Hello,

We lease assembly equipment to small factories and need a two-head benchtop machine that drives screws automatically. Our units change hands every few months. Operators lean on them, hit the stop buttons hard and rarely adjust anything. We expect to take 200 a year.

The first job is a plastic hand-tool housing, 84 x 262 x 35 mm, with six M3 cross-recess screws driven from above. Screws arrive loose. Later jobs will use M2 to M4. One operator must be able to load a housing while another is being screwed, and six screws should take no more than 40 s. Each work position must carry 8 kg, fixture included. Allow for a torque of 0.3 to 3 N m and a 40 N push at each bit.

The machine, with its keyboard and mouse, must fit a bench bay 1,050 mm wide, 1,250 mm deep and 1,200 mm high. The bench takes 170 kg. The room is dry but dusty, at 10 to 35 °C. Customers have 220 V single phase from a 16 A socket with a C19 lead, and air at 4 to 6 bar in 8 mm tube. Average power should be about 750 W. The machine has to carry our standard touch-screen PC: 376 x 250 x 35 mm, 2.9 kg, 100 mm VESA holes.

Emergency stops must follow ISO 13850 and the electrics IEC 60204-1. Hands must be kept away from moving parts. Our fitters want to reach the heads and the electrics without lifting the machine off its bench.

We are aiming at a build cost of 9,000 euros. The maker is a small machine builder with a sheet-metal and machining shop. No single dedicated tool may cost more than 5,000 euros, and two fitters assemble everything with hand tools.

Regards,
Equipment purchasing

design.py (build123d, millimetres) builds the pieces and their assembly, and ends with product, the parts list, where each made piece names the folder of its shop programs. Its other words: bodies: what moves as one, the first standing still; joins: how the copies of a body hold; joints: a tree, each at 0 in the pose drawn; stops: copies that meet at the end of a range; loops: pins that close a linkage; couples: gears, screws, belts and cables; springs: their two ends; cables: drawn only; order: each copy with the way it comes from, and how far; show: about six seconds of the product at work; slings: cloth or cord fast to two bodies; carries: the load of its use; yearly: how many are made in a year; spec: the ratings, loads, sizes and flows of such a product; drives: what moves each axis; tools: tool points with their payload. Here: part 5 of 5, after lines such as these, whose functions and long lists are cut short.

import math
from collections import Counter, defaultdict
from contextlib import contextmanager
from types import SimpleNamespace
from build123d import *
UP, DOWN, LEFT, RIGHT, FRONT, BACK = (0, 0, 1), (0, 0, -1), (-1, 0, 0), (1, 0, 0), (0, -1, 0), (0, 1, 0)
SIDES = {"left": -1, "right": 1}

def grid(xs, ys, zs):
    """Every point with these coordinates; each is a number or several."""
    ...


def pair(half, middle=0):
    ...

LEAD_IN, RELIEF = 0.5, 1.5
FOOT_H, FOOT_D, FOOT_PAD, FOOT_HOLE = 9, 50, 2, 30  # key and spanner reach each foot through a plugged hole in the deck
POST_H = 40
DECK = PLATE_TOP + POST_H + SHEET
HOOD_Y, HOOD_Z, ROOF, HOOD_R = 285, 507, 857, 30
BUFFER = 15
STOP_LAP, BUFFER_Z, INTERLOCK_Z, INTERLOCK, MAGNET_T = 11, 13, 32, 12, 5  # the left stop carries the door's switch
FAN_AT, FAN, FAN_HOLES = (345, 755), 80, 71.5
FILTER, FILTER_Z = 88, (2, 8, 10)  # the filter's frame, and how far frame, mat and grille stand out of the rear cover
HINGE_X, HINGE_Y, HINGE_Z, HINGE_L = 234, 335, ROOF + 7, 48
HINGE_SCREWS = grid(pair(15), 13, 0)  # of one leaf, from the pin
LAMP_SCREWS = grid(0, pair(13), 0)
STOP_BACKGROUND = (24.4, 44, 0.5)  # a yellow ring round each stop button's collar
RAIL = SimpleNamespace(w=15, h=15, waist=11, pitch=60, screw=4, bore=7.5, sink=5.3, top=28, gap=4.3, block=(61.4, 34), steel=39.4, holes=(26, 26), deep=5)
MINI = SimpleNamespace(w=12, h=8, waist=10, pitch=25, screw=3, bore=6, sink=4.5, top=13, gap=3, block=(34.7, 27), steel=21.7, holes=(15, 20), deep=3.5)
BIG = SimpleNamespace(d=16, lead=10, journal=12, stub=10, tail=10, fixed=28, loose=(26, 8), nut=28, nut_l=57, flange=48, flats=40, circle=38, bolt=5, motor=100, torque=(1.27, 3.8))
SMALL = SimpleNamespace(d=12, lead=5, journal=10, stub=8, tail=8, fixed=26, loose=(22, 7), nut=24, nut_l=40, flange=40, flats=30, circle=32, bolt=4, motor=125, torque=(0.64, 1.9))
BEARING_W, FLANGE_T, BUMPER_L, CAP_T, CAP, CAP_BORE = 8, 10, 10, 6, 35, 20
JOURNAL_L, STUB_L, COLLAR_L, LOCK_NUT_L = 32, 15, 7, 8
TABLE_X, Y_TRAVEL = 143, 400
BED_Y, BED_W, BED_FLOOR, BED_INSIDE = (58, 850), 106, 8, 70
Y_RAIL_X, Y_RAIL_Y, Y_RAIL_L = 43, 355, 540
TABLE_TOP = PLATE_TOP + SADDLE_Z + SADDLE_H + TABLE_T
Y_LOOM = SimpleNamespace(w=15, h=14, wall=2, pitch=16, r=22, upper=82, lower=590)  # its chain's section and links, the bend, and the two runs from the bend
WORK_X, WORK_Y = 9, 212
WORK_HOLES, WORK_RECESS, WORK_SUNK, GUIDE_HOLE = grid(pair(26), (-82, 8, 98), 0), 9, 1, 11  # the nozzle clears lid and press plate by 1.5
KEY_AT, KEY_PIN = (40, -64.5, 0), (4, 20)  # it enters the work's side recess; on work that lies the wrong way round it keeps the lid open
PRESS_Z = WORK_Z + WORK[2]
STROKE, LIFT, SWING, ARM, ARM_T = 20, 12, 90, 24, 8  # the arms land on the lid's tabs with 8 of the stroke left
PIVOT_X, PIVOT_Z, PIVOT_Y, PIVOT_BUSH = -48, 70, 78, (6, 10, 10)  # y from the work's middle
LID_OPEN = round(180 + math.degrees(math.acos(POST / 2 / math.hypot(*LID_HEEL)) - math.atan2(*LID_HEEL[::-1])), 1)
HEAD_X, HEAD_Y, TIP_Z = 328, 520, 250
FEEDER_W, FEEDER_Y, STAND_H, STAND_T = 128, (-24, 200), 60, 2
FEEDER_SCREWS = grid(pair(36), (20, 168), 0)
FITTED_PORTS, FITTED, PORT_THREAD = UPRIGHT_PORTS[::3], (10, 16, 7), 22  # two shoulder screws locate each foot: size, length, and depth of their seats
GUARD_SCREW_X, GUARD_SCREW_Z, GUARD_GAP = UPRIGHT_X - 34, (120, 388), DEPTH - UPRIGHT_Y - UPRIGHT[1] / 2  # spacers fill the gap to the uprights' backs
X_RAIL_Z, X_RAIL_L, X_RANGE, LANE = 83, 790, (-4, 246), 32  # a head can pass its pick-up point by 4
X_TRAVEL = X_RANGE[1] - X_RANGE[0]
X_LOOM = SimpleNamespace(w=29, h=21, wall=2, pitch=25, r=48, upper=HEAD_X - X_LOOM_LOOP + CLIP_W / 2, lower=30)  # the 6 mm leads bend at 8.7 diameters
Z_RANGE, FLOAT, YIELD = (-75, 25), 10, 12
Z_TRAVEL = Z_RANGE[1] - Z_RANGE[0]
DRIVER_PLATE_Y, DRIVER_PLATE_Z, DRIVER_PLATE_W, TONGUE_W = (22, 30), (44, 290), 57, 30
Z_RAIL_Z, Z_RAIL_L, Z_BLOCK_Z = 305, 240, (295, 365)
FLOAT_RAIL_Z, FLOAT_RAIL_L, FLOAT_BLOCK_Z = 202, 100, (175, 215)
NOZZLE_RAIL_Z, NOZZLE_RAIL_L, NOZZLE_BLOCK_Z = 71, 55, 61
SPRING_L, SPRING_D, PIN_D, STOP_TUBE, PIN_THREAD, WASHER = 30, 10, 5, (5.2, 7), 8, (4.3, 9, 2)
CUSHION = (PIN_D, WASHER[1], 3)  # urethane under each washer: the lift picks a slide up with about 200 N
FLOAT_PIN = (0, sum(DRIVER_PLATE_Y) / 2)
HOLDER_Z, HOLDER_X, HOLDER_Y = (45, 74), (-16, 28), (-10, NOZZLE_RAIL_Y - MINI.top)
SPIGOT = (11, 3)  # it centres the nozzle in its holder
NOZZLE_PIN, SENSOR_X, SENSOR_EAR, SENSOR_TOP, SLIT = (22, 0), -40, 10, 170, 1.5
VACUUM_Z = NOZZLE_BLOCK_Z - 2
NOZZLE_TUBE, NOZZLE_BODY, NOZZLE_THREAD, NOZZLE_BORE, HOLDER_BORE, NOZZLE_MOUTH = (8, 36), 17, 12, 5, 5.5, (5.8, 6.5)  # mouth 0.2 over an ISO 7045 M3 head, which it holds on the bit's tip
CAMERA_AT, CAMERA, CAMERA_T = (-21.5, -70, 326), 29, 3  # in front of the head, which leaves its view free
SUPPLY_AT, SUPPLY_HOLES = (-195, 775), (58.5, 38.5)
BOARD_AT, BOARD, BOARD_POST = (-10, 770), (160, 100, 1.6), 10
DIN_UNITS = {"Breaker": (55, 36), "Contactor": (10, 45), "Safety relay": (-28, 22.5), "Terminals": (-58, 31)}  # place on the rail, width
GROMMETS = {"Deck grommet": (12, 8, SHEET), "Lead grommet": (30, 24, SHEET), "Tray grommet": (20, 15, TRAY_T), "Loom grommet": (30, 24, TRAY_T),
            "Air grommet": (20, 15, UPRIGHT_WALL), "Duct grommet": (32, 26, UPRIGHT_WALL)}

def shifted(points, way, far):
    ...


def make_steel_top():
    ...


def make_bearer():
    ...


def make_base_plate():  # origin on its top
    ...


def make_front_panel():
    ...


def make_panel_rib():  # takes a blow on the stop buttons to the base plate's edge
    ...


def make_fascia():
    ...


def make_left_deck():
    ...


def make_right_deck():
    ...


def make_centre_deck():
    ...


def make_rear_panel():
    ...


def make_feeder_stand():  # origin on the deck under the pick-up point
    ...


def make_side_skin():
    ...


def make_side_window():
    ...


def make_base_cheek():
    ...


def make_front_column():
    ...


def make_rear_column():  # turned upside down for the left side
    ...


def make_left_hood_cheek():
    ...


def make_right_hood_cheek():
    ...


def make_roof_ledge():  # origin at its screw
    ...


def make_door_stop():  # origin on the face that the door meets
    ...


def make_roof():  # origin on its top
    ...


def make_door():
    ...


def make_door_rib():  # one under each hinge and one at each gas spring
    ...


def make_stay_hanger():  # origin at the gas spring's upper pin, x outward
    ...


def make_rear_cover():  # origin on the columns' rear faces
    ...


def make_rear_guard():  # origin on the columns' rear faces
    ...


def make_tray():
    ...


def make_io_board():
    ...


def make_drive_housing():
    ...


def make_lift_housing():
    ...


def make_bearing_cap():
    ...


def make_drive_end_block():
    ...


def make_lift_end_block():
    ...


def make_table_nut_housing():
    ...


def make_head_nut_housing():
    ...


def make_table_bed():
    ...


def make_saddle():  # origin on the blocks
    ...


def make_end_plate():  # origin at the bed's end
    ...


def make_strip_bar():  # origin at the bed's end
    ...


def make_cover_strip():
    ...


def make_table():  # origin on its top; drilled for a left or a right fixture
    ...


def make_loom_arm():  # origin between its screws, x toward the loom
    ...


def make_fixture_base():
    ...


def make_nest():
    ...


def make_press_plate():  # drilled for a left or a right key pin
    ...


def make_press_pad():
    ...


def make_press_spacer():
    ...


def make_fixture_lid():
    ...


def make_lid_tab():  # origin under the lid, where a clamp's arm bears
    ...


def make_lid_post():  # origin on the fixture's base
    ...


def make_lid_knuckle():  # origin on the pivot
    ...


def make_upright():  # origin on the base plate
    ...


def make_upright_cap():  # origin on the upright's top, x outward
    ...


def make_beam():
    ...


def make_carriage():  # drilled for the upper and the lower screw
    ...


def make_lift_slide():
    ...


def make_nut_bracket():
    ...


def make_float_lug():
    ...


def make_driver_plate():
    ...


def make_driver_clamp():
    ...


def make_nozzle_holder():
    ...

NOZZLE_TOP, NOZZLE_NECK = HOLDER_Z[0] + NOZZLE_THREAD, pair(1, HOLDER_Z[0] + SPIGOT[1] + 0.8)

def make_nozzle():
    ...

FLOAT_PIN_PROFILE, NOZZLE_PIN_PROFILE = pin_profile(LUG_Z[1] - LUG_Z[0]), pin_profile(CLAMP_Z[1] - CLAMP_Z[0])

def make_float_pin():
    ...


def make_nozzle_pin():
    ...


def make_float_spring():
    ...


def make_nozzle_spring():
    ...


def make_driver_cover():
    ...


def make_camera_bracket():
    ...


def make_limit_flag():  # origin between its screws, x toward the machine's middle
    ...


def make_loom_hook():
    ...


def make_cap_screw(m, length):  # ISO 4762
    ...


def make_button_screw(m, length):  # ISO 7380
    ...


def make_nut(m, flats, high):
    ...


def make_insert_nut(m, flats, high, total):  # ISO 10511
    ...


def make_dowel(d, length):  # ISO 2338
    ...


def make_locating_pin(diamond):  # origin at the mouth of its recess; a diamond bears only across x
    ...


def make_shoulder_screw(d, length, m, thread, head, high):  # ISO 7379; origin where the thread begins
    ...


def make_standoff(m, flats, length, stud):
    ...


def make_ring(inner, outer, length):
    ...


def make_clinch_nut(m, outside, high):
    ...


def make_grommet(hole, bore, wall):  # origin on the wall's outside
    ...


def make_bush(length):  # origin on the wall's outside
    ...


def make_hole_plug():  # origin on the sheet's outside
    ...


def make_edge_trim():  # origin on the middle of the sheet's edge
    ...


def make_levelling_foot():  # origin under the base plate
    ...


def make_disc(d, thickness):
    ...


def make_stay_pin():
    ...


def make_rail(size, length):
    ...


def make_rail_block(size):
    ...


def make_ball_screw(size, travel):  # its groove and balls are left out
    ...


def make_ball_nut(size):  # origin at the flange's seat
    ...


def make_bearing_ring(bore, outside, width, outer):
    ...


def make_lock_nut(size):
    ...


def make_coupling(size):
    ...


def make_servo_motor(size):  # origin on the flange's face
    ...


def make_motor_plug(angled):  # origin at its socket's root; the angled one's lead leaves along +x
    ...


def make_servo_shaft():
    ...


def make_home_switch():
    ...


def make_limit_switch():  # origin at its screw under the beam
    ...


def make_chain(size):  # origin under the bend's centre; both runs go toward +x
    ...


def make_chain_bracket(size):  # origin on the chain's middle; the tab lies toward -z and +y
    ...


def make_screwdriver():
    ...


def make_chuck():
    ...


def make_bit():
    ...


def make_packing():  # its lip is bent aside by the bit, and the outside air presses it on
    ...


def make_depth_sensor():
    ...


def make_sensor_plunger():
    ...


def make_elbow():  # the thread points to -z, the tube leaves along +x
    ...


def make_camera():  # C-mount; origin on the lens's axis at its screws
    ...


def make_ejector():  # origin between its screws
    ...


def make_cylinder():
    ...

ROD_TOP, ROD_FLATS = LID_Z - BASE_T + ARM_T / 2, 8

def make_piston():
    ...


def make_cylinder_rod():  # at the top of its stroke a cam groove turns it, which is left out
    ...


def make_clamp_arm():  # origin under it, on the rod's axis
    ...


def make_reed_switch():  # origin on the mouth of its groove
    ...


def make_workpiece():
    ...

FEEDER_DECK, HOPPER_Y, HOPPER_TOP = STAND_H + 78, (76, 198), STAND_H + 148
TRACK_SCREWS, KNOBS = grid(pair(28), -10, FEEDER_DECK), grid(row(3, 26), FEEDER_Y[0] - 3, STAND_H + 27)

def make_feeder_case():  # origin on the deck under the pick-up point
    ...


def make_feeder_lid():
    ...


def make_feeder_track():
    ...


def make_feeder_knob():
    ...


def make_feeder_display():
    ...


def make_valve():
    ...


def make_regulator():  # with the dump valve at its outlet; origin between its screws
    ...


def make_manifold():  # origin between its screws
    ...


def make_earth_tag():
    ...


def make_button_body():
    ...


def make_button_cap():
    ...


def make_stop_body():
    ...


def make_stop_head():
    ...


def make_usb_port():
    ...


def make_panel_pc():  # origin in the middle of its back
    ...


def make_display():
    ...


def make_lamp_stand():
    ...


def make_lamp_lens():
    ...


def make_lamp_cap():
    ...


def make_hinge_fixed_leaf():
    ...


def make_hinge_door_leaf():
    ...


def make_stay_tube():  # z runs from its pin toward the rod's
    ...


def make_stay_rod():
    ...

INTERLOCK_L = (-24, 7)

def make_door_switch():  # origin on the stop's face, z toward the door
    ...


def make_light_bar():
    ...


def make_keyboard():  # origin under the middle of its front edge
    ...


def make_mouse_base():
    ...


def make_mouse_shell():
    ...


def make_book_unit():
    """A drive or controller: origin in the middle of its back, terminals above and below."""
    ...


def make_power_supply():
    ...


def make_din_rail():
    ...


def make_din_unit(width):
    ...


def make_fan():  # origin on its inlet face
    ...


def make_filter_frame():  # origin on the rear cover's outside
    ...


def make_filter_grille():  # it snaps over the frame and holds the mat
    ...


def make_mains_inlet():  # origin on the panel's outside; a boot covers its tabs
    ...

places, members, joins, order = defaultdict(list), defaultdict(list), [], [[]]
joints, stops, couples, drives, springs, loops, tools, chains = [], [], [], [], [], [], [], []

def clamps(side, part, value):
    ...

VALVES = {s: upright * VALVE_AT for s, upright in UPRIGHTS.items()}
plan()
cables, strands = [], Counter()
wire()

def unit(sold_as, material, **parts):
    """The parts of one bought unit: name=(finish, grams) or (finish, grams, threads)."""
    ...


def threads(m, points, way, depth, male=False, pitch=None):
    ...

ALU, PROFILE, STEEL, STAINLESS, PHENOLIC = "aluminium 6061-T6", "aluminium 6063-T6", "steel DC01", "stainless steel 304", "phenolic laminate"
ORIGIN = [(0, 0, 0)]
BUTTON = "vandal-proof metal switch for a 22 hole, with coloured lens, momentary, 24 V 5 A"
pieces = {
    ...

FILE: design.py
    **unit("5 MP camera 24 V 3 W with C-mount lens and ring light", ALU, Camera=("black paint", 210, threads(3, grid(-CAMERA / 2, pair(10), 0), RIGHT, 6))),
    **unit("vacuum ejector with 24 V valve, filter and vacuum switch", "PBT-GF30", Ejector=("light grey plastic", 70)),
    **unit(f"swing clamp air cylinder 20 x {STROKE}, {SWING} degrees, double acting, with reed switch 24 V", ALU, Cylinder=("#9a9ea0 paint", 130), Piston=("aluminium", 9),
           Cylinder_rod=("bright steel", 39, threads(5, [(0, 0, ROD_TOP)], DOWN, 9)), Reed_switch=("black plastic", 2)),
    **unit("arm for a swing clamp cylinder 20", "steel C45", Clamp_arm=("blackened steel", 27)),
    **unit("sintered bush 6 x 10 x 10", "sintered bronze", Pivot_bush=("bronze", 3.5)),
    **unit("pneumatic solenoid valve 5/2, G1/8, 24 V DC 3 W, with fittings, throttle silencers in both exhausts and a regulator set to 3 bar", ALU, Valve=("aluminium", 140)),
    **unit("air service unit G1/4: filter regulator 0.5 to 8 bar, 24 V dump valve and pressure switch", ALU, Regulator=("light grey paint", 410)),
    **unit("push-in air manifold, one 8 mm and four 4 mm ports", ALU, Manifold=("aluminium", 80)),
    **unit("ring terminal M4 for the earth wire", "copper", Earth_tag=("tin", 1)),
    "Workpiece": {"bought": "hand tool housing to be screwed together", "material": "ABS", "finish": "#e8a317 plastic", "grams": 260, "prop": True},
    **unit("rotary screw feeder 24 V 12 W for M2 to M4, with drum, rail and notched disc", STEEL, Feeder_case=("#2e3133 paint", 2300, threads(4, shifted(FEEDER_SCREWS, UP, STAND_H), UP, 8) + threads(3, TRACK_SCREWS, DOWN, 6)),
           Feeder_lid=("#8b8d8c plastic", 90), Feeder_track=("stainless steel", 140), Feeder_display=("#3c78c0 plastic", 15), Feeder_knob=("nickel", 2)),
    **unit(BUTTON, STAINLESS, Button_body=("stainless steel", 25, threads(22, ORIGIN, DOWN, 12, True, 1)), Button_nut=("nickel", 5, threads(22, ORIGIN, UP, 3, pitch=1)), Green_button=("#35d97a plastic", 3),
           Yellow_button=("#e0b520 plastic", 3), Blue_button=("#3f97e0 plastic", 3), Red_button=("#e8705a plastic", 3), Steel_button=("stainless steel", 5)),
    **unit("emergency stop button 16 mm, 32 mm head, twist release, 2 NC", "PA6", Stop_body=("stainless steel", 18, threads(16, ORIGIN, DOWN, 14, True, 1)), Stop_head=("#c4161c plastic", 8),
           Stop_nut=("nickel", 3, threads(16, ORIGIN, UP, 3, pitch=1))),
    **unit("self-adhesive yellow ring 24 x 44 for an emergency stop button", "PVC", Stop_background=("yellow plastic", 0.7)),
    **unit("snap-in USB panel socket", "PA6", USB_port=("black plastic", 8)),
    **unit("15.6 inch touch panel PC 24 V 40 W, VESA 100", ALU, Panel_PC=("black plastic", 2700, threads(4, grid(pair(50), 0, pair(50)), FRONT, 8)), Display=("#16264f plastic", 160)),
    **unit("signal lamp 24 V 2 W, amber, on a folding stalk", "PC", Lamp_stand=("#2b2b2b plastic", 140, threads(4, LAMP_SCREWS, UP, 8)), Lamp_lens=("#ffc61a plastic", 35), Lamp_cap=("#4a3a22 plastic", 12)),
    **unit("die-cast hinge 48 x 40, tapped from behind", "zinc", Hinge_fixed_leaf=("black paint", 45, threads(4, shifted(HINGE_SCREWS, DOWN, HINGE_Z - ROOF), UP, 6)),
           Hinge_door_leaf=("black paint", 40, threads(4, [(x, -y, ROOF - HINGE_Z) for x, y, _ in HINGE_SCREWS], UP, 6))),
    **unit("gas spring with eyes 6/15, stroke 80, 260 between the eyes, 100 N", "mild steel S235", Gas_spring_tube=("black paint", 70), Gas_spring_rod=("chrome", 35)),
    **unit("shoulder screw 6 x 8, M5", "bolt steel 23MnB4", Stay_pin=("blackened steel", 5, threads(5, ORIGIN, DOWN, 9, True))),
    **unit("self-adhesive rubber buffer 15 x 15", "rubber NBR", Door_buffer=("black rubber", 3)),
    **unit("coded magnetic safety switch M12x1, 24 V, two channels, 6 mm range", "PBT-GF30", Door_switch=("#c4161c plastic", 12, threads(INTERLOCK, [(0, 0, INTERLOCK_L[0])], UP, INTERLOCK_L[1] - INTERLOCK_L[0], True, 1)),
           Switch_nut=("nickel", 3, threads(INTERLOCK, ORIGIN, UP, 4, pitch=1))),
    **unit("coded magnet 12 x 5 for the safety switch", "PBT-GF30", Door_magnet=("#c4161c plastic", 3)),
    **unit("LED light bar 24 V 5 W, 320 long", "PC", Light_bar=("white plastic", 60)),
    **unit("wireless keyboard", "ABS", Keyboard=("#2f3336 plastic", 480)),
    **unit("wireless mouse", "ABS", Mouse_base=("#1fa9d6 plastic", 45), Mouse_shell=("#33373a plastic", 30)),
    **unit("AC servo drive 220 V 400 W, 2.8 A, 8.4 A peak, with STO and dynamic brake", "PC-ABS V0", Servo_drive=("dark grey plastic", 750)),
    **unit("AC servo drive 220 V 200 W, 1.6 A, 4.8 A peak, with STO and brake output", "PC-ABS V0", Lift_drive=("dark grey plastic", 700)),
    **unit("screwdriver controller 220 V 150 W with STO and its 48 V power supply", "PC-ABS V0", Driver_controller=("#2a5fa8 plastic", 650)),
    **unit("six-axis motion controller 24 V 10 W with Ethernet switch", "PC-ABS V0", Motion_controller=("light grey plastic", 450)),
    **unit("enclosed power supply 24 V 150 W, 6.5 A", "aluminium 5052-H32", Power_supply=("aluminium", 480, threads(3, grid(pair(SUPPLY_HOLES[0]), 0, pair(SUPPLY_HOLES[1])), BACK, 3))),
    **unit("mounting rail EN 60715, 35 x 7.5", STEEL, DIN_rail=("zinc steel", 60)),
    **unit("filter for an 80 mm fan: frame, changeable mat and snap-on grille", "PA6 V0", Filter_frame=("black plastic", 7), Filter_mat=("white plastic", 3), Filter_grille=("black plastic", 16)),
    **unit("circuit breaker 220 V 16 A, curve C, two poles, with rail clip", "PA6 V0", Breaker=("white plastic", 200)),
    **unit("contactor 220 V 25 A, 24 V coil, with mirror contact and rail clip", "PA6 V0", Contactor=("dark grey plastic", 320)),
    **unit("safety relay 24 V, two channels, monitored reset, four safety contacts and one for signalling, with rail clip", "PA6 V0", Safety_relay=("yellow plastic", 160)),
    **unit("terminal blocks 2.5 mm2 with earth, with rail clip", "PA6 V0", Terminals=("grey plastic", 60)),
    **unit("axial fan 80 x 80 x 25, 24 V 2.4 W, 64 m3/h", "PBT-GF30 V0", Fan=("black plastic", 85, threads(4, grid(pair(FAN_HOLES / 2), pair(FAN_HOLES / 2), 0), UP, 25))),
    **unit("IEC appliance inlet with switch and circuit breaker, C20, 220 V 16 A, screw flange", "PA6 V0", Mains_inlet=("black plastic", 30)),
}
for name, planned in {
    "Nozzle": threads(10, [(0, 0, NOZZLE_NECK[1])], UP, NOZZLE_TOP - NOZZLE_NECK[1], True),
    "Nozzle holder": threads(10, [(0, 0, HOLDER_Z[0] + SPIGOT[1])], UP, NOZZLE_THREAD + 1 - SPIGOT[1]) + threads(4, [(*NOZZLE_PIN, HOLDER_Z[1])], DOWN, PIN_THREAD + 0.5),
    "Nozzle pin": threads(4, [(0, 0, -RELIEF)], DOWN, PIN_THREAD - RELIEF, True) + threads(4, [(0, 0, NOZZLE_PIN_PROFILE[-1][1])], DOWN, PIN_THREAD - RELIEF, True),
    "Float pin": threads(4, [(0, 0, -RELIEF)], DOWN, PIN_THREAD - RELIEF, True) + threads(4, [(0, 0, FLOAT_PIN_PROFILE[-1][1])], DOWN, PIN_THREAD - RELIEF, True),
    "Driver plate": threads(4, [(*FLOAT_PIN, DRIVER_PLATE_Z[1])], DOWN, PIN_THREAD + 2),
}.items():
    pieces[name]["threads"] = planned


def at_work(side, hole):
    """The moves that pick up a screw and drive it into one hole of the work."""
    head, lift, driver, nozzle, spindle = (f"{side} {part}" for part in ("head", "lift", "driver", "nozzle", "spindle"))
    reach = {head: HEAD_X - TABLE_X - WORK_X - hole[0], f"{side} table": HEAD_Y - WORK_Y - hole[1]}
    landed = TABLE_TOP + PRESS_Z - WORK_SUNK - TIP_Z  # the nozzle stands on the work; the bit runs on 4 to seat the screw, and the float takes 4 more
    return [{lift: DECK + FEEDER_DECK + 5 - TIP_Z}, {lift: 20}, reach, {lift: landed}, {lift: landed - 8, driver: 4, nozzle: 4, spindle: 1800}, {lift: 20, driver: 0, nozzle: 0}, {head: 0, f"{side} table": 0, lift: 0}]


def for_both(moves):
    return {name: value for side in SIDES for name, value in moves(side).items()}


LOADING = [lambda side: clamps(side, "clamp", LIFT), lambda side: clamps(side, "arm", SWING), lambda side: {f"{side} lid": LID_OPEN}]
SHOW = [{"move": for_both(moves), "seconds": seconds} for moves, seconds in zip(LOADING, (0.2, 0.2, 0.6))]
SHOW += [{"move": dict.fromkeys(opening["move"], 0), "seconds": opening["seconds"]} for opening in SHOW[::-1]]
SHOW += [{"move": {**left, **right}, "seconds": seconds} for left, right, seconds in zip(at_work("left", WORK_HOLES[0]), at_work("right", WORK_HOLES[4]), (0.4, 0.4, 1.2, 0.5, 0.9, 0.5, 1.3))]


def copies(piece, part):
    return [place * part for place in places[piece]]


if __name__ == "__main__":
    assembly = Compound(children=[
        *copies("Steel top", make_steel_top()),  # Steel top
        *copies("Bearer", make_bearer()),  # Bearer
        *copies("Base plate", make_base_plate()),  # Base plate
        *copies("Levelling foot", make_levelling_foot()),  # Levelling foot
        *copies("Foot pad", make_disc(FOOT_D, FOOT_PAD)),  # Foot pad
        *copies("Thin nut M12", make_nut(12, 18, 6)),  # Thin nut M12
        *copies("Upright", make_upright()),  # Upright
        *copies("Upright cap", make_upright_cap()),  # Upright cap
        *copies("Duct grommet", make_grommet(*GROMMETS["Duct grommet"])),  # Duct grommet
        *copies("Fitted screw", make_shoulder_screw(*FITTED[:2], 8, 13, 16, 7)),  # Fitted screw
        *copies("Round pin", make_locating_pin(False)),  # Round pin
        *copies("Diamond pin", make_locating_pin(True)),  # Diamond pin
        *copies("Table bed", make_table_bed()),  # Table bed
        *copies("Bed bush", make_bush((BED_W - BED_INSIDE) / 2)),  # Bed bush
        *copies("Table rail", make_rail(RAIL, Y_RAIL_L)),  # Table rail
        *copies("Table block", make_rail_block(RAIL)),  # Table block
        *copies("Home switch", make_home_switch()),  # Home switch
        *copies("Table screw", make_ball_screw(BIG, Y_TRAVEL)),  # Table screw
        *copies("Table nut", make_ball_nut(BIG)),  # Table nut
        *copies("Table nut housing", make_table_nut_housing()),  # Table nut housing
        *copies("Drive housing", make_drive_housing()),  # Drive housing
        *copies("Bumper", make_ring(17, 24, BUMPER_L)),  # Bumper
        *copies("Drive bearing inner ring", make_bearing_ring(BIG.journal, BIG.fixed, BEARING_W, False)),  # Drive bearing inner ring
        *copies("Drive bearing outer ring", make_bearing_ring(BIG.journal, BIG.fixed, BEARING_W, True)),  # Drive bearing outer ring
        *copies("Bearing cap", make_bearing_cap()),  # Bearing cap
        *copies("Drive collar", make_ring(BIG.journal, BIG.journal + 4.5, COLLAR_L)),  # Drive collar
        *copies("Drive lock nut", make_lock_nut(BIG)),  # Drive lock nut
        *copies("Drive coupling", make_coupling(BIG)),  # Drive coupling
        *copies("Drive motor", make_servo_motor(BIG)),  # Drive motor
        *copies("Drive motor shaft", make_servo_shaft()),  # Drive motor shaft
        *copies("Motor plug", make_motor_plug(False)),  # Motor plug
        *copies("Angled motor plug", make_motor_plug(True)),  # Angled motor plug
        *copies("Signal plug", make_motor_plug(False)),  # Signal plug
        *copies("Angled signal plug", make_motor_plug(True)),  # Angled signal plug
        *copies("Drive end block", make_drive_end_block()),  # Drive end block
        *copies("Drive end bearing inner ring", make_bearing_ring(BIG.tail, *BIG.loose, False)),  # Drive end bearing inner ring
        *copies("Drive end bearing outer ring", make_bearing_ring(BIG.tail, *BIG.loose, True)),  # Drive end bearing outer ring
        *copies("Drive circlip", make_ring(BIG.tail - 0.4, BIG.tail + 4, 1)),  # Drive circlip
        *copies("Saddle", make_saddle()),  # Saddle
        *copies("End plate", make_end_plate()),  # End plate
        *copies("Strip bar", make_strip_bar()),  # Strip bar
        *copies("Cover strip", make_cover_strip()),  # Cover strip
        *copies("Valve", make_valve()),  # Valve
        *copies("Earth tag", make_earth_tag()),  # Earth tag
        *copies("Deck post", make_standoff(4, 7, POST_H, 8)),  # Deck post
        *copies("Centre deck", make_centre_deck()),  # Centre deck
        *copies("Clinch nut M3", make_clinch_nut(3, 6.3, 1.5)),  # Clinch nut M3
        *copies("Left deck", make_left_deck()),  # Left deck
        *copies("Right deck", make_right_deck()),  # Right deck
        *copies("Deck grommet", make_grommet(*GROMMETS["Deck grommet"])),  # Deck grommet
        *copies("Lead grommet", make_grommet(*GROMMETS["Lead grommet"])),  # Lead grommet
        *copies("Edge trim", make_edge_trim()),  # Edge trim
        *copies("Hole plug", make_hole_plug()),  # Hole plug
        *copies("Front panel", make_front_panel()),  # Front panel
        *copies("Panel rib", make_panel_rib()),  # Panel rib
        *copies("Fascia", make_fascia()),  # Fascia
        *copies("Stop background", make_ring(*STOP_BACKGROUND)),  # Stop background
        *copies("Button body", make_button_body()),  # Button body
        *copies("Green button", make_button_cap()),  # Green button
        *copies("Button nut", make_nut(22, 25, 3)),  # Button nut
        *copies("Yellow button", make_button_cap()),  # Yellow button
        *copies("Blue button", make_button_cap()),  # Blue button
        *copies("Stop body", make_stop_body()),  # Stop body
        *copies("Stop head", make_stop_head()),  # Stop head
        *copies("Stop nut", make_nut(16, 19, 3)),  # Stop nut
        *copies("Feeder case", make_feeder_case()),  # Feeder case
        *copies("Feeder lid", make_feeder_lid()),  # Feeder lid
        *copies("Feeder track", make_feeder_track()),  # Feeder track
        *copies("Feeder display", make_feeder_display()),  # Feeder display
        *copies("Feeder knob", make_feeder_knob()),  # Feeder knob
        *copies("Feeder stand", make_feeder_stand()),  # Feeder stand
        *copies("Table", make_table()),  # Table
        *copies("Table chain", make_chain(Y_LOOM)),  # Table chain
        *copies("Table chain bracket", make_chain_bracket(Y_LOOM)),  # Table chain bracket
        *copies("Loom arm", make_loom_arm()),  # Loom arm
        *copies("Lock nut M3", make_insert_nut(3, 5.5, 2.4, 4)),  # Lock nut M3
        *copies("Fixture base", make_fixture_base()),  # Fixture base
        *copies("Washer M6", make_ring(6.4, 12, 1.6)),  # Washer M6
        *copies("Nest", make_nest()),  # Nest
        *copies("Workpiece", make_workpiece()),  # Workpiece
        *copies("Lid post", make_lid_post()),  # Lid post
        *copies("Cylinder", make_cylinder()),  # Cylinder
        *copies("Piston", make_piston()),  # Piston
        *copies("Reed switch", make_reed_switch()),  # Reed switch
        *copies("Clamp arm", make_clamp_arm()),  # Clamp arm
        *copies("Cylinder rod", make_cylinder_rod()),  # Cylinder rod
        *copies("Press plate", make_press_plate()),  # Press plate
        *copies("Key pin", make_dowel(*KEY_PIN)),  # Key pin
        *copies("Press pad", make_press_pad()),  # Press pad
        *copies("Press spacer", make_press_spacer()),  # Press spacer
        *copies("Fixture lid", make_fixture_lid()),  # Fixture lid
        *copies("Lid tab", make_lid_tab()),  # Lid tab
        *copies("Lid knuckle", make_lid_knuckle()),  # Lid knuckle
        *copies("Pivot bush", make_ring(*PIVOT_BUSH)),  # Pivot bush
        *copies("Pivot screw", make_shoulder_screw(PIVOT_BUSH[0], 12, 5, 9.5, 10, 4.5)),  # Pivot screw
        *copies("Beam", make_beam()),  # Beam

        *copies("Beam bush", make_bush(BED_FLOOR)),  # Beam bush
        *copies("Head rail", make_rail(RAIL, X_RAIL_L)),  # Head rail
        *copies("Head block", make_rail_block(RAIL)),  # Head block
        *copies("Head screw", make_ball_screw(BIG, X_TRAVEL)),  # Head screw
        *copies("Head nut", make_ball_nut(BIG)),  # Head nut
        *copies("Head nut housing", make_head_nut_housing()),  # Head nut housing
        *copies("Limit switch", make_limit_switch()),  # Limit switch
        *copies("Carriage", make_carriage()),  # Carriage
        *copies("Loom hook", make_loom_hook()),  # Loom hook
        *copies("Limit flag", make_limit_flag()),  # Limit flag
        *copies("Head chain", make_chain(X_LOOM)),  # Head chain
        *copies("Head chain bracket", make_chain_bracket(X_LOOM)),  # Head chain bracket
        *copies("Ejector", make_ejector()),  # Ejector
        *copies("Camera bracket", make_camera_bracket()),  # Camera bracket
        *copies("Camera", make_camera()),  # Camera
        *copies("Lift rail", make_rail(RAIL, Z_RAIL_L)),  # Lift rail
        *copies("Lift block", make_rail_block(RAIL)),  # Lift block
        *copies("Lift slide", make_lift_slide()),  # Lift slide
        *copies("Lift screw", make_ball_screw(SMALL, Z_TRAVEL)),  # Lift screw
        *copies("Lift nut", make_ball_nut(SMALL)),  # Lift nut
        *copies("Nut bracket", make_nut_bracket()),  # Nut bracket
        *copies("Lift housing", make_lift_housing()),  # Lift housing
        *copies("Lift bearing inner ring", make_bearing_ring(SMALL.journal, SMALL.fixed, BEARING_W, False)),  # Lift bearing inner ring
        *copies("Lift bearing outer ring", make_bearing_ring(SMALL.journal, SMALL.fixed, BEARING_W, True)),  # Lift bearing outer ring
        *copies("Lift collar", make_ring(SMALL.journal, SMALL.journal + 4.5, COLLAR_L)),  # Lift collar
        *copies("Lift lock nut", make_lock_nut(SMALL)),  # Lift lock nut
        *copies("Lift coupling", make_coupling(SMALL)),  # Lift coupling
        *copies("Lift motor", make_servo_motor(SMALL)),  # Lift motor
        *copies("Lift motor shaft", make_servo_shaft()),  # Lift motor shaft
        *copies("Lift end block", make_lift_end_block()),  # Lift end block
        *copies("Lift end bearing inner ring", make_bearing_ring(SMALL.tail, *SMALL.loose, False)),  # Lift end bearing inner ring
        *copies("Lift end bearing outer ring", make_bearing_ring(SMALL.tail, *SMALL.loose, True)),  # Lift end bearing outer ring
        *copies("Lift circlip", make_ring(SMALL.tail - 0.4, SMALL.tail + 4, 0.8)),  # Lift circlip
        *copies("Float rail", make_rail(MINI, FLOAT_RAIL_L)),  # Float rail
        *copies("Float block", make_rail_block(MINI)),  # Float block
        *copies("Driver plate", make_driver_plate()),  # Driver plate
        *copies("Driver clamp", make_driver_clamp()),  # Driver clamp
        *copies("Nozzle rail", make_rail(MINI, NOZZLE_RAIL_L)),  # Nozzle rail
        *copies("Nozzle holder", make_nozzle_holder()),  # Nozzle holder
        *copies("Nozzle block", make_rail_block(MINI)),  # Nozzle block
        *copies("Packing", make_packing()),  # Packing
        *copies("Nozzle", make_nozzle()),  # Nozzle
        *copies("Vacuum elbow", make_elbow()),  # Vacuum elbow
        *copies("Nozzle pin", make_nozzle_pin()),  # Nozzle pin
        *copies("Nozzle stop", make_ring(*STOP_TUBE, SPRING_L - YIELD)),  # Nozzle stop
        *copies("Nozzle spring", make_nozzle_spring()),  # Nozzle spring
        *copies("Stop cushion", make_ring(*CUSHION)),  # Stop cushion
        *copies("Stop washer", make_ring(*WASHER)),  # Stop washer
        *copies("Lock nut M4", make_insert_nut(4, 7, 3.2, 5)),  # Lock nut M4
        *copies("Depth sensor", make_depth_sensor()),  # Depth sensor
        *copies("Sensor plunger", make_sensor_plunger()),  # Sensor plunger
        *copies("Float pin", make_float_pin()),  # Float pin
        *copies("Float stop", make_ring(*STOP_TUBE, SPRING_L - FLOAT)),  # Float stop
        *copies("Float spring", make_float_spring()),  # Float spring
        *copies("Float lug", make_float_lug()),  # Float lug
        *copies("Screwdriver", make_screwdriver()),  # Screwdriver
        *copies("Chuck", make_chuck()),  # Chuck
        *copies("Bit", make_bit()),  # Bit
        *copies("Driver cover", make_driver_cover()),  # Driver cover
        *copies("Tray", make_tray()),  # Tray
        *copies("Tray grommet", make_grommet(*GROMMETS["Tray grommet"])),  # Tray grommet
        *copies("Loom grommet", make_grommet(*GROMMETS["Loom grommet"])),  # Loom grommet
        *copies("Clinch nut M4", make_clinch_nut(4, 7.9, 2)),  # Clinch nut M4
        *copies("Servo drive", make_book_unit()),  # Servo drive
        *copies("Lift drive", make_book_unit()),  # Lift drive
        *copies("Driver controller", make_book_unit()),  # Driver controller
        *copies("Motion controller", make_book_unit()),  # Motion controller
        *copies("Power supply", make_power_supply()),  # Power supply
        *copies("Board post", make_standoff(3, 5.5, BOARD_POST, 5)),  # Board post
        *copies("IO board", make_io_board()),  # IO board
        *copies("DIN rail", make_din_rail()),  # DIN rail
        *copies("Breaker", make_din_unit(DIN_UNITS["Breaker"][1])),  # Breaker
        *copies("Contactor", make_din_unit(DIN_UNITS["Contactor"][1])),  # Contactor
        *copies("Safety relay", make_din_unit(DIN_UNITS["Safety relay"][1])),  # Safety relay
        *copies("Terminals", make_din_unit(DIN_UNITS["Terminals"][1])),  # Terminals
        *copies("Manifold", make_manifold()),  # Manifold
        *copies("Regulator", make_regulator()),  # Regulator
        *copies("Air grommet", make_grommet(*GROMMETS["Air grommet"])),  # Air grommet
        *copies("Side skin", make_side_skin()),  # Side skin
        *copies("Base cheek", make_base_cheek()),  # Base cheek
        *copies("Front column", make_front_column()),  # Front column
        *copies("Rear column", make_rear_column()),  # Rear column
        *copies("Left hood cheek", make_left_hood_cheek()),  # Left hood cheek
        *copies("Door switch", make_door_switch()),  # Door switch
        *copies("Switch nut", make_nut(INTERLOCK, 17, 4)),  # Switch nut
        *copies("Door stop", make_door_stop()),  # Door stop
        *copies("Roof ledge", make_roof_ledge()),  # Roof ledge
        *copies("Stay hanger", make_stay_hanger()),  # Stay hanger
        *copies("Door buffer", make_ring(4, BUFFER, BUFFER)),  # Door buffer
        *copies("Side window", make_side_window()),  # Side window
        *copies("Light bar", make_light_bar()),  # Light bar
        *copies("Steel button", make_button_cap()),  # Steel button
        *copies("Right hood cheek", make_right_hood_cheek()),  # Right hood cheek
        *copies("USB port", make_usb_port()),  # USB port
        *copies("Roof", make_roof()),  # Roof
        *copies("Lamp stand", make_lamp_stand()),  # Lamp stand
        *copies("Lamp lens", make_lamp_lens()),  # Lamp lens
        *copies("Lamp cap", make_lamp_cap()),  # Lamp cap
        *copies("Door", make_door()),  # Door
        *copies("Door rib", make_door_rib()),  # Door rib
        *copies("Door magnet", make_disc(INTERLOCK, MAGNET_T)),  # Door magnet
        *copies("Panel PC", make_panel_pc()),  # Panel PC
        *copies("Display", make_display()),  # Display
        *copies("Red button", make_button_cap()),  # Red button
        *copies("Hinge fixed leaf", make_hinge_fixed_leaf()),  # Hinge fixed leaf
        *copies("Hinge door leaf", make_hinge_door_leaf()),  # Hinge door leaf
        *copies("Gas spring tube", make_stay_tube()),  # Gas spring tube
        *copies("Gas spring rod", make_stay_rod()),  # Gas spring rod
        *copies("Stay pin", make_stay_pin()),  # Stay pin
        *copies("Lock nut M5", make_insert_nut(5, 8, 4.7, 6.2)),  # Lock nut M5
        *copies("Guard spacer", make_ring(4.3, 8, GUARD_GAP)),  # Guard spacer
        *copies("Rear guard", make_rear_guard()),  # Rear guard
        *copies("Rear panel", make_rear_panel()),  # Rear panel
        *copies("Mains inlet", make_mains_inlet()),  # Mains inlet
        *copies("Rear cover", make_rear_cover()),  # Rear cover
        *copies("Fan", make_fan()),  # Fan
        *copies("Filter frame", make_filter_frame()),  # Filter frame
        *copies("Filter mat", make_disc(FILTER - 4, FILTER_Z[1] - FILTER_Z[0])),  # Filter mat
        *copies("Filter grille", make_filter_grille()),  # Filter grille
        *copies("Keyboard", make_keyboard()),  # Keyboard
        *copies("Mouse base", make_mouse_base()),  # Mouse base
        *copies("Mouse shell", make_mouse_shell()),  # Mouse shell
        *copies("Button screw M3x6", make_button_screw(3, 6)),  # Button screw M3x6
        *copies("Button screw M3x8", make_button_screw(3, 8)),  # Button screw M3x8
        *copies("Button screw M3x10", make_button_screw(3, 10)),  # Button screw M3x10
        *copies("Button screw M4x6", make_button_screw(4, 6)),  # Button screw M4x6
        *copies("Button screw M4x8", make_button_screw(4, 8)),  # Button screw M4x8
        *copies("Button screw M4x10", make_button_screw(4, 10)),  # Button screw M4x10
        *copies("Button screw M4x12", make_button_screw(4, 12)),  # Button screw M4x12
        *copies("Button screw M4x30", make_button_screw(4, 30)),  # Button screw M4x30
        *copies("Button screw M5x10", make_button_screw(5, 10)),  # Button screw M5x10
        *copies("Screw M3x5", make_cap_screw(3, 5)),  # Screw M3x5
        *copies("Screw M3x6", make_cap_screw(3, 6)),  # Screw M3x6
        *copies("Screw M3x8", make_cap_screw(3, 8)),  # Screw M3x8
        *copies("Screw M3x10", make_cap_screw(3, 10)),  # Screw M3x10
        *copies("Screw M3x20", make_cap_screw(3, 20)),  # Screw M3x20
        *copies("Screw M3x25", make_cap_screw(3, 25)),  # Screw M3x25
        *copies("Screw M4x6", make_cap_screw(4, 6)),  # Screw M4x6
        *copies("Screw M4x8", make_cap_screw(4, 8)),  # Screw M4x8
        *copies("Screw M4x10", make_cap_screw(4, 10)),  # Screw M4x10
        *copies("Screw M4x12", make_cap_screw(4, 12)),  # Screw M4x12
        *copies("Screw M4x16", make_cap_screw(4, 16)),  # Screw M4x16
        *copies("Screw M4x20", make_cap_screw(4, 20)),  # Screw M4x20
        *copies("Screw M4x25", make_cap_screw(4, 25)),  # Screw M4x25
        *copies("Screw M4x30", make_cap_screw(4, 30)),  # Screw M4x30
        *copies("Screw M4x55", make_cap_screw(4, 55)),  # Screw M4x55
        *copies("Screw M5x12", make_cap_screw(5, 12)),  # Screw M5x12
        *copies("Screw M5x16", make_cap_screw(5, 16)),  # Screw M5x16
        *copies("Screw M5x20", make_cap_screw(5, 20)),  # Screw M5x20
        *copies("Screw M6x16", make_cap_screw(6, 16)),  # Screw M6x16
        *copies("Screw M6x20", make_cap_screw(6, 20)),  # Screw M6x20
        *copies("Screw M8x16", make_cap_screw(8, 16)),  # Screw M8x16
        *copies("Screw M8x30", make_cap_screw(8, 30)),  # Screw M8x30
    ])

product = {
    "name": "Two-head benchtop screw-driving machine",
    "yearly": 200,
    "pieces": pieces,
    "bodies": dict(members),
    "joins": joins,
    "joints": joints,
    "stops": stops,
    "loops": loops,
    "couples": couples,
    "springs": springs,
    "slings": chains,
    "drives": drives,
    "tools": tools,
    "cables": cables,
    "order": order[0],
    "show": SHOW,
    "carries": [{"on": [table], "newtons": 80} for table in ("Table-1", "Table-2")],
    "spec": {
        "grams": 132000,
        "volts": 220,
        "watts": 750,
        "loads": [{"on": bit, "newtons": 40, "way": list(UP)} for bit in ("Bit-1", "Bit-2")],
        "flows": [{"of": "air", "bar": 0.6, "in": [s * HEAD_X, HEAD_Y, TIP_Z + 1], "out": [s * HEAD_X + HOLDER_X[1] + 9, HEAD_Y, TIP_Z + VACUUM_Z + 11]} for s in SIDES.values()],  # the nozzles' suction
    },
}
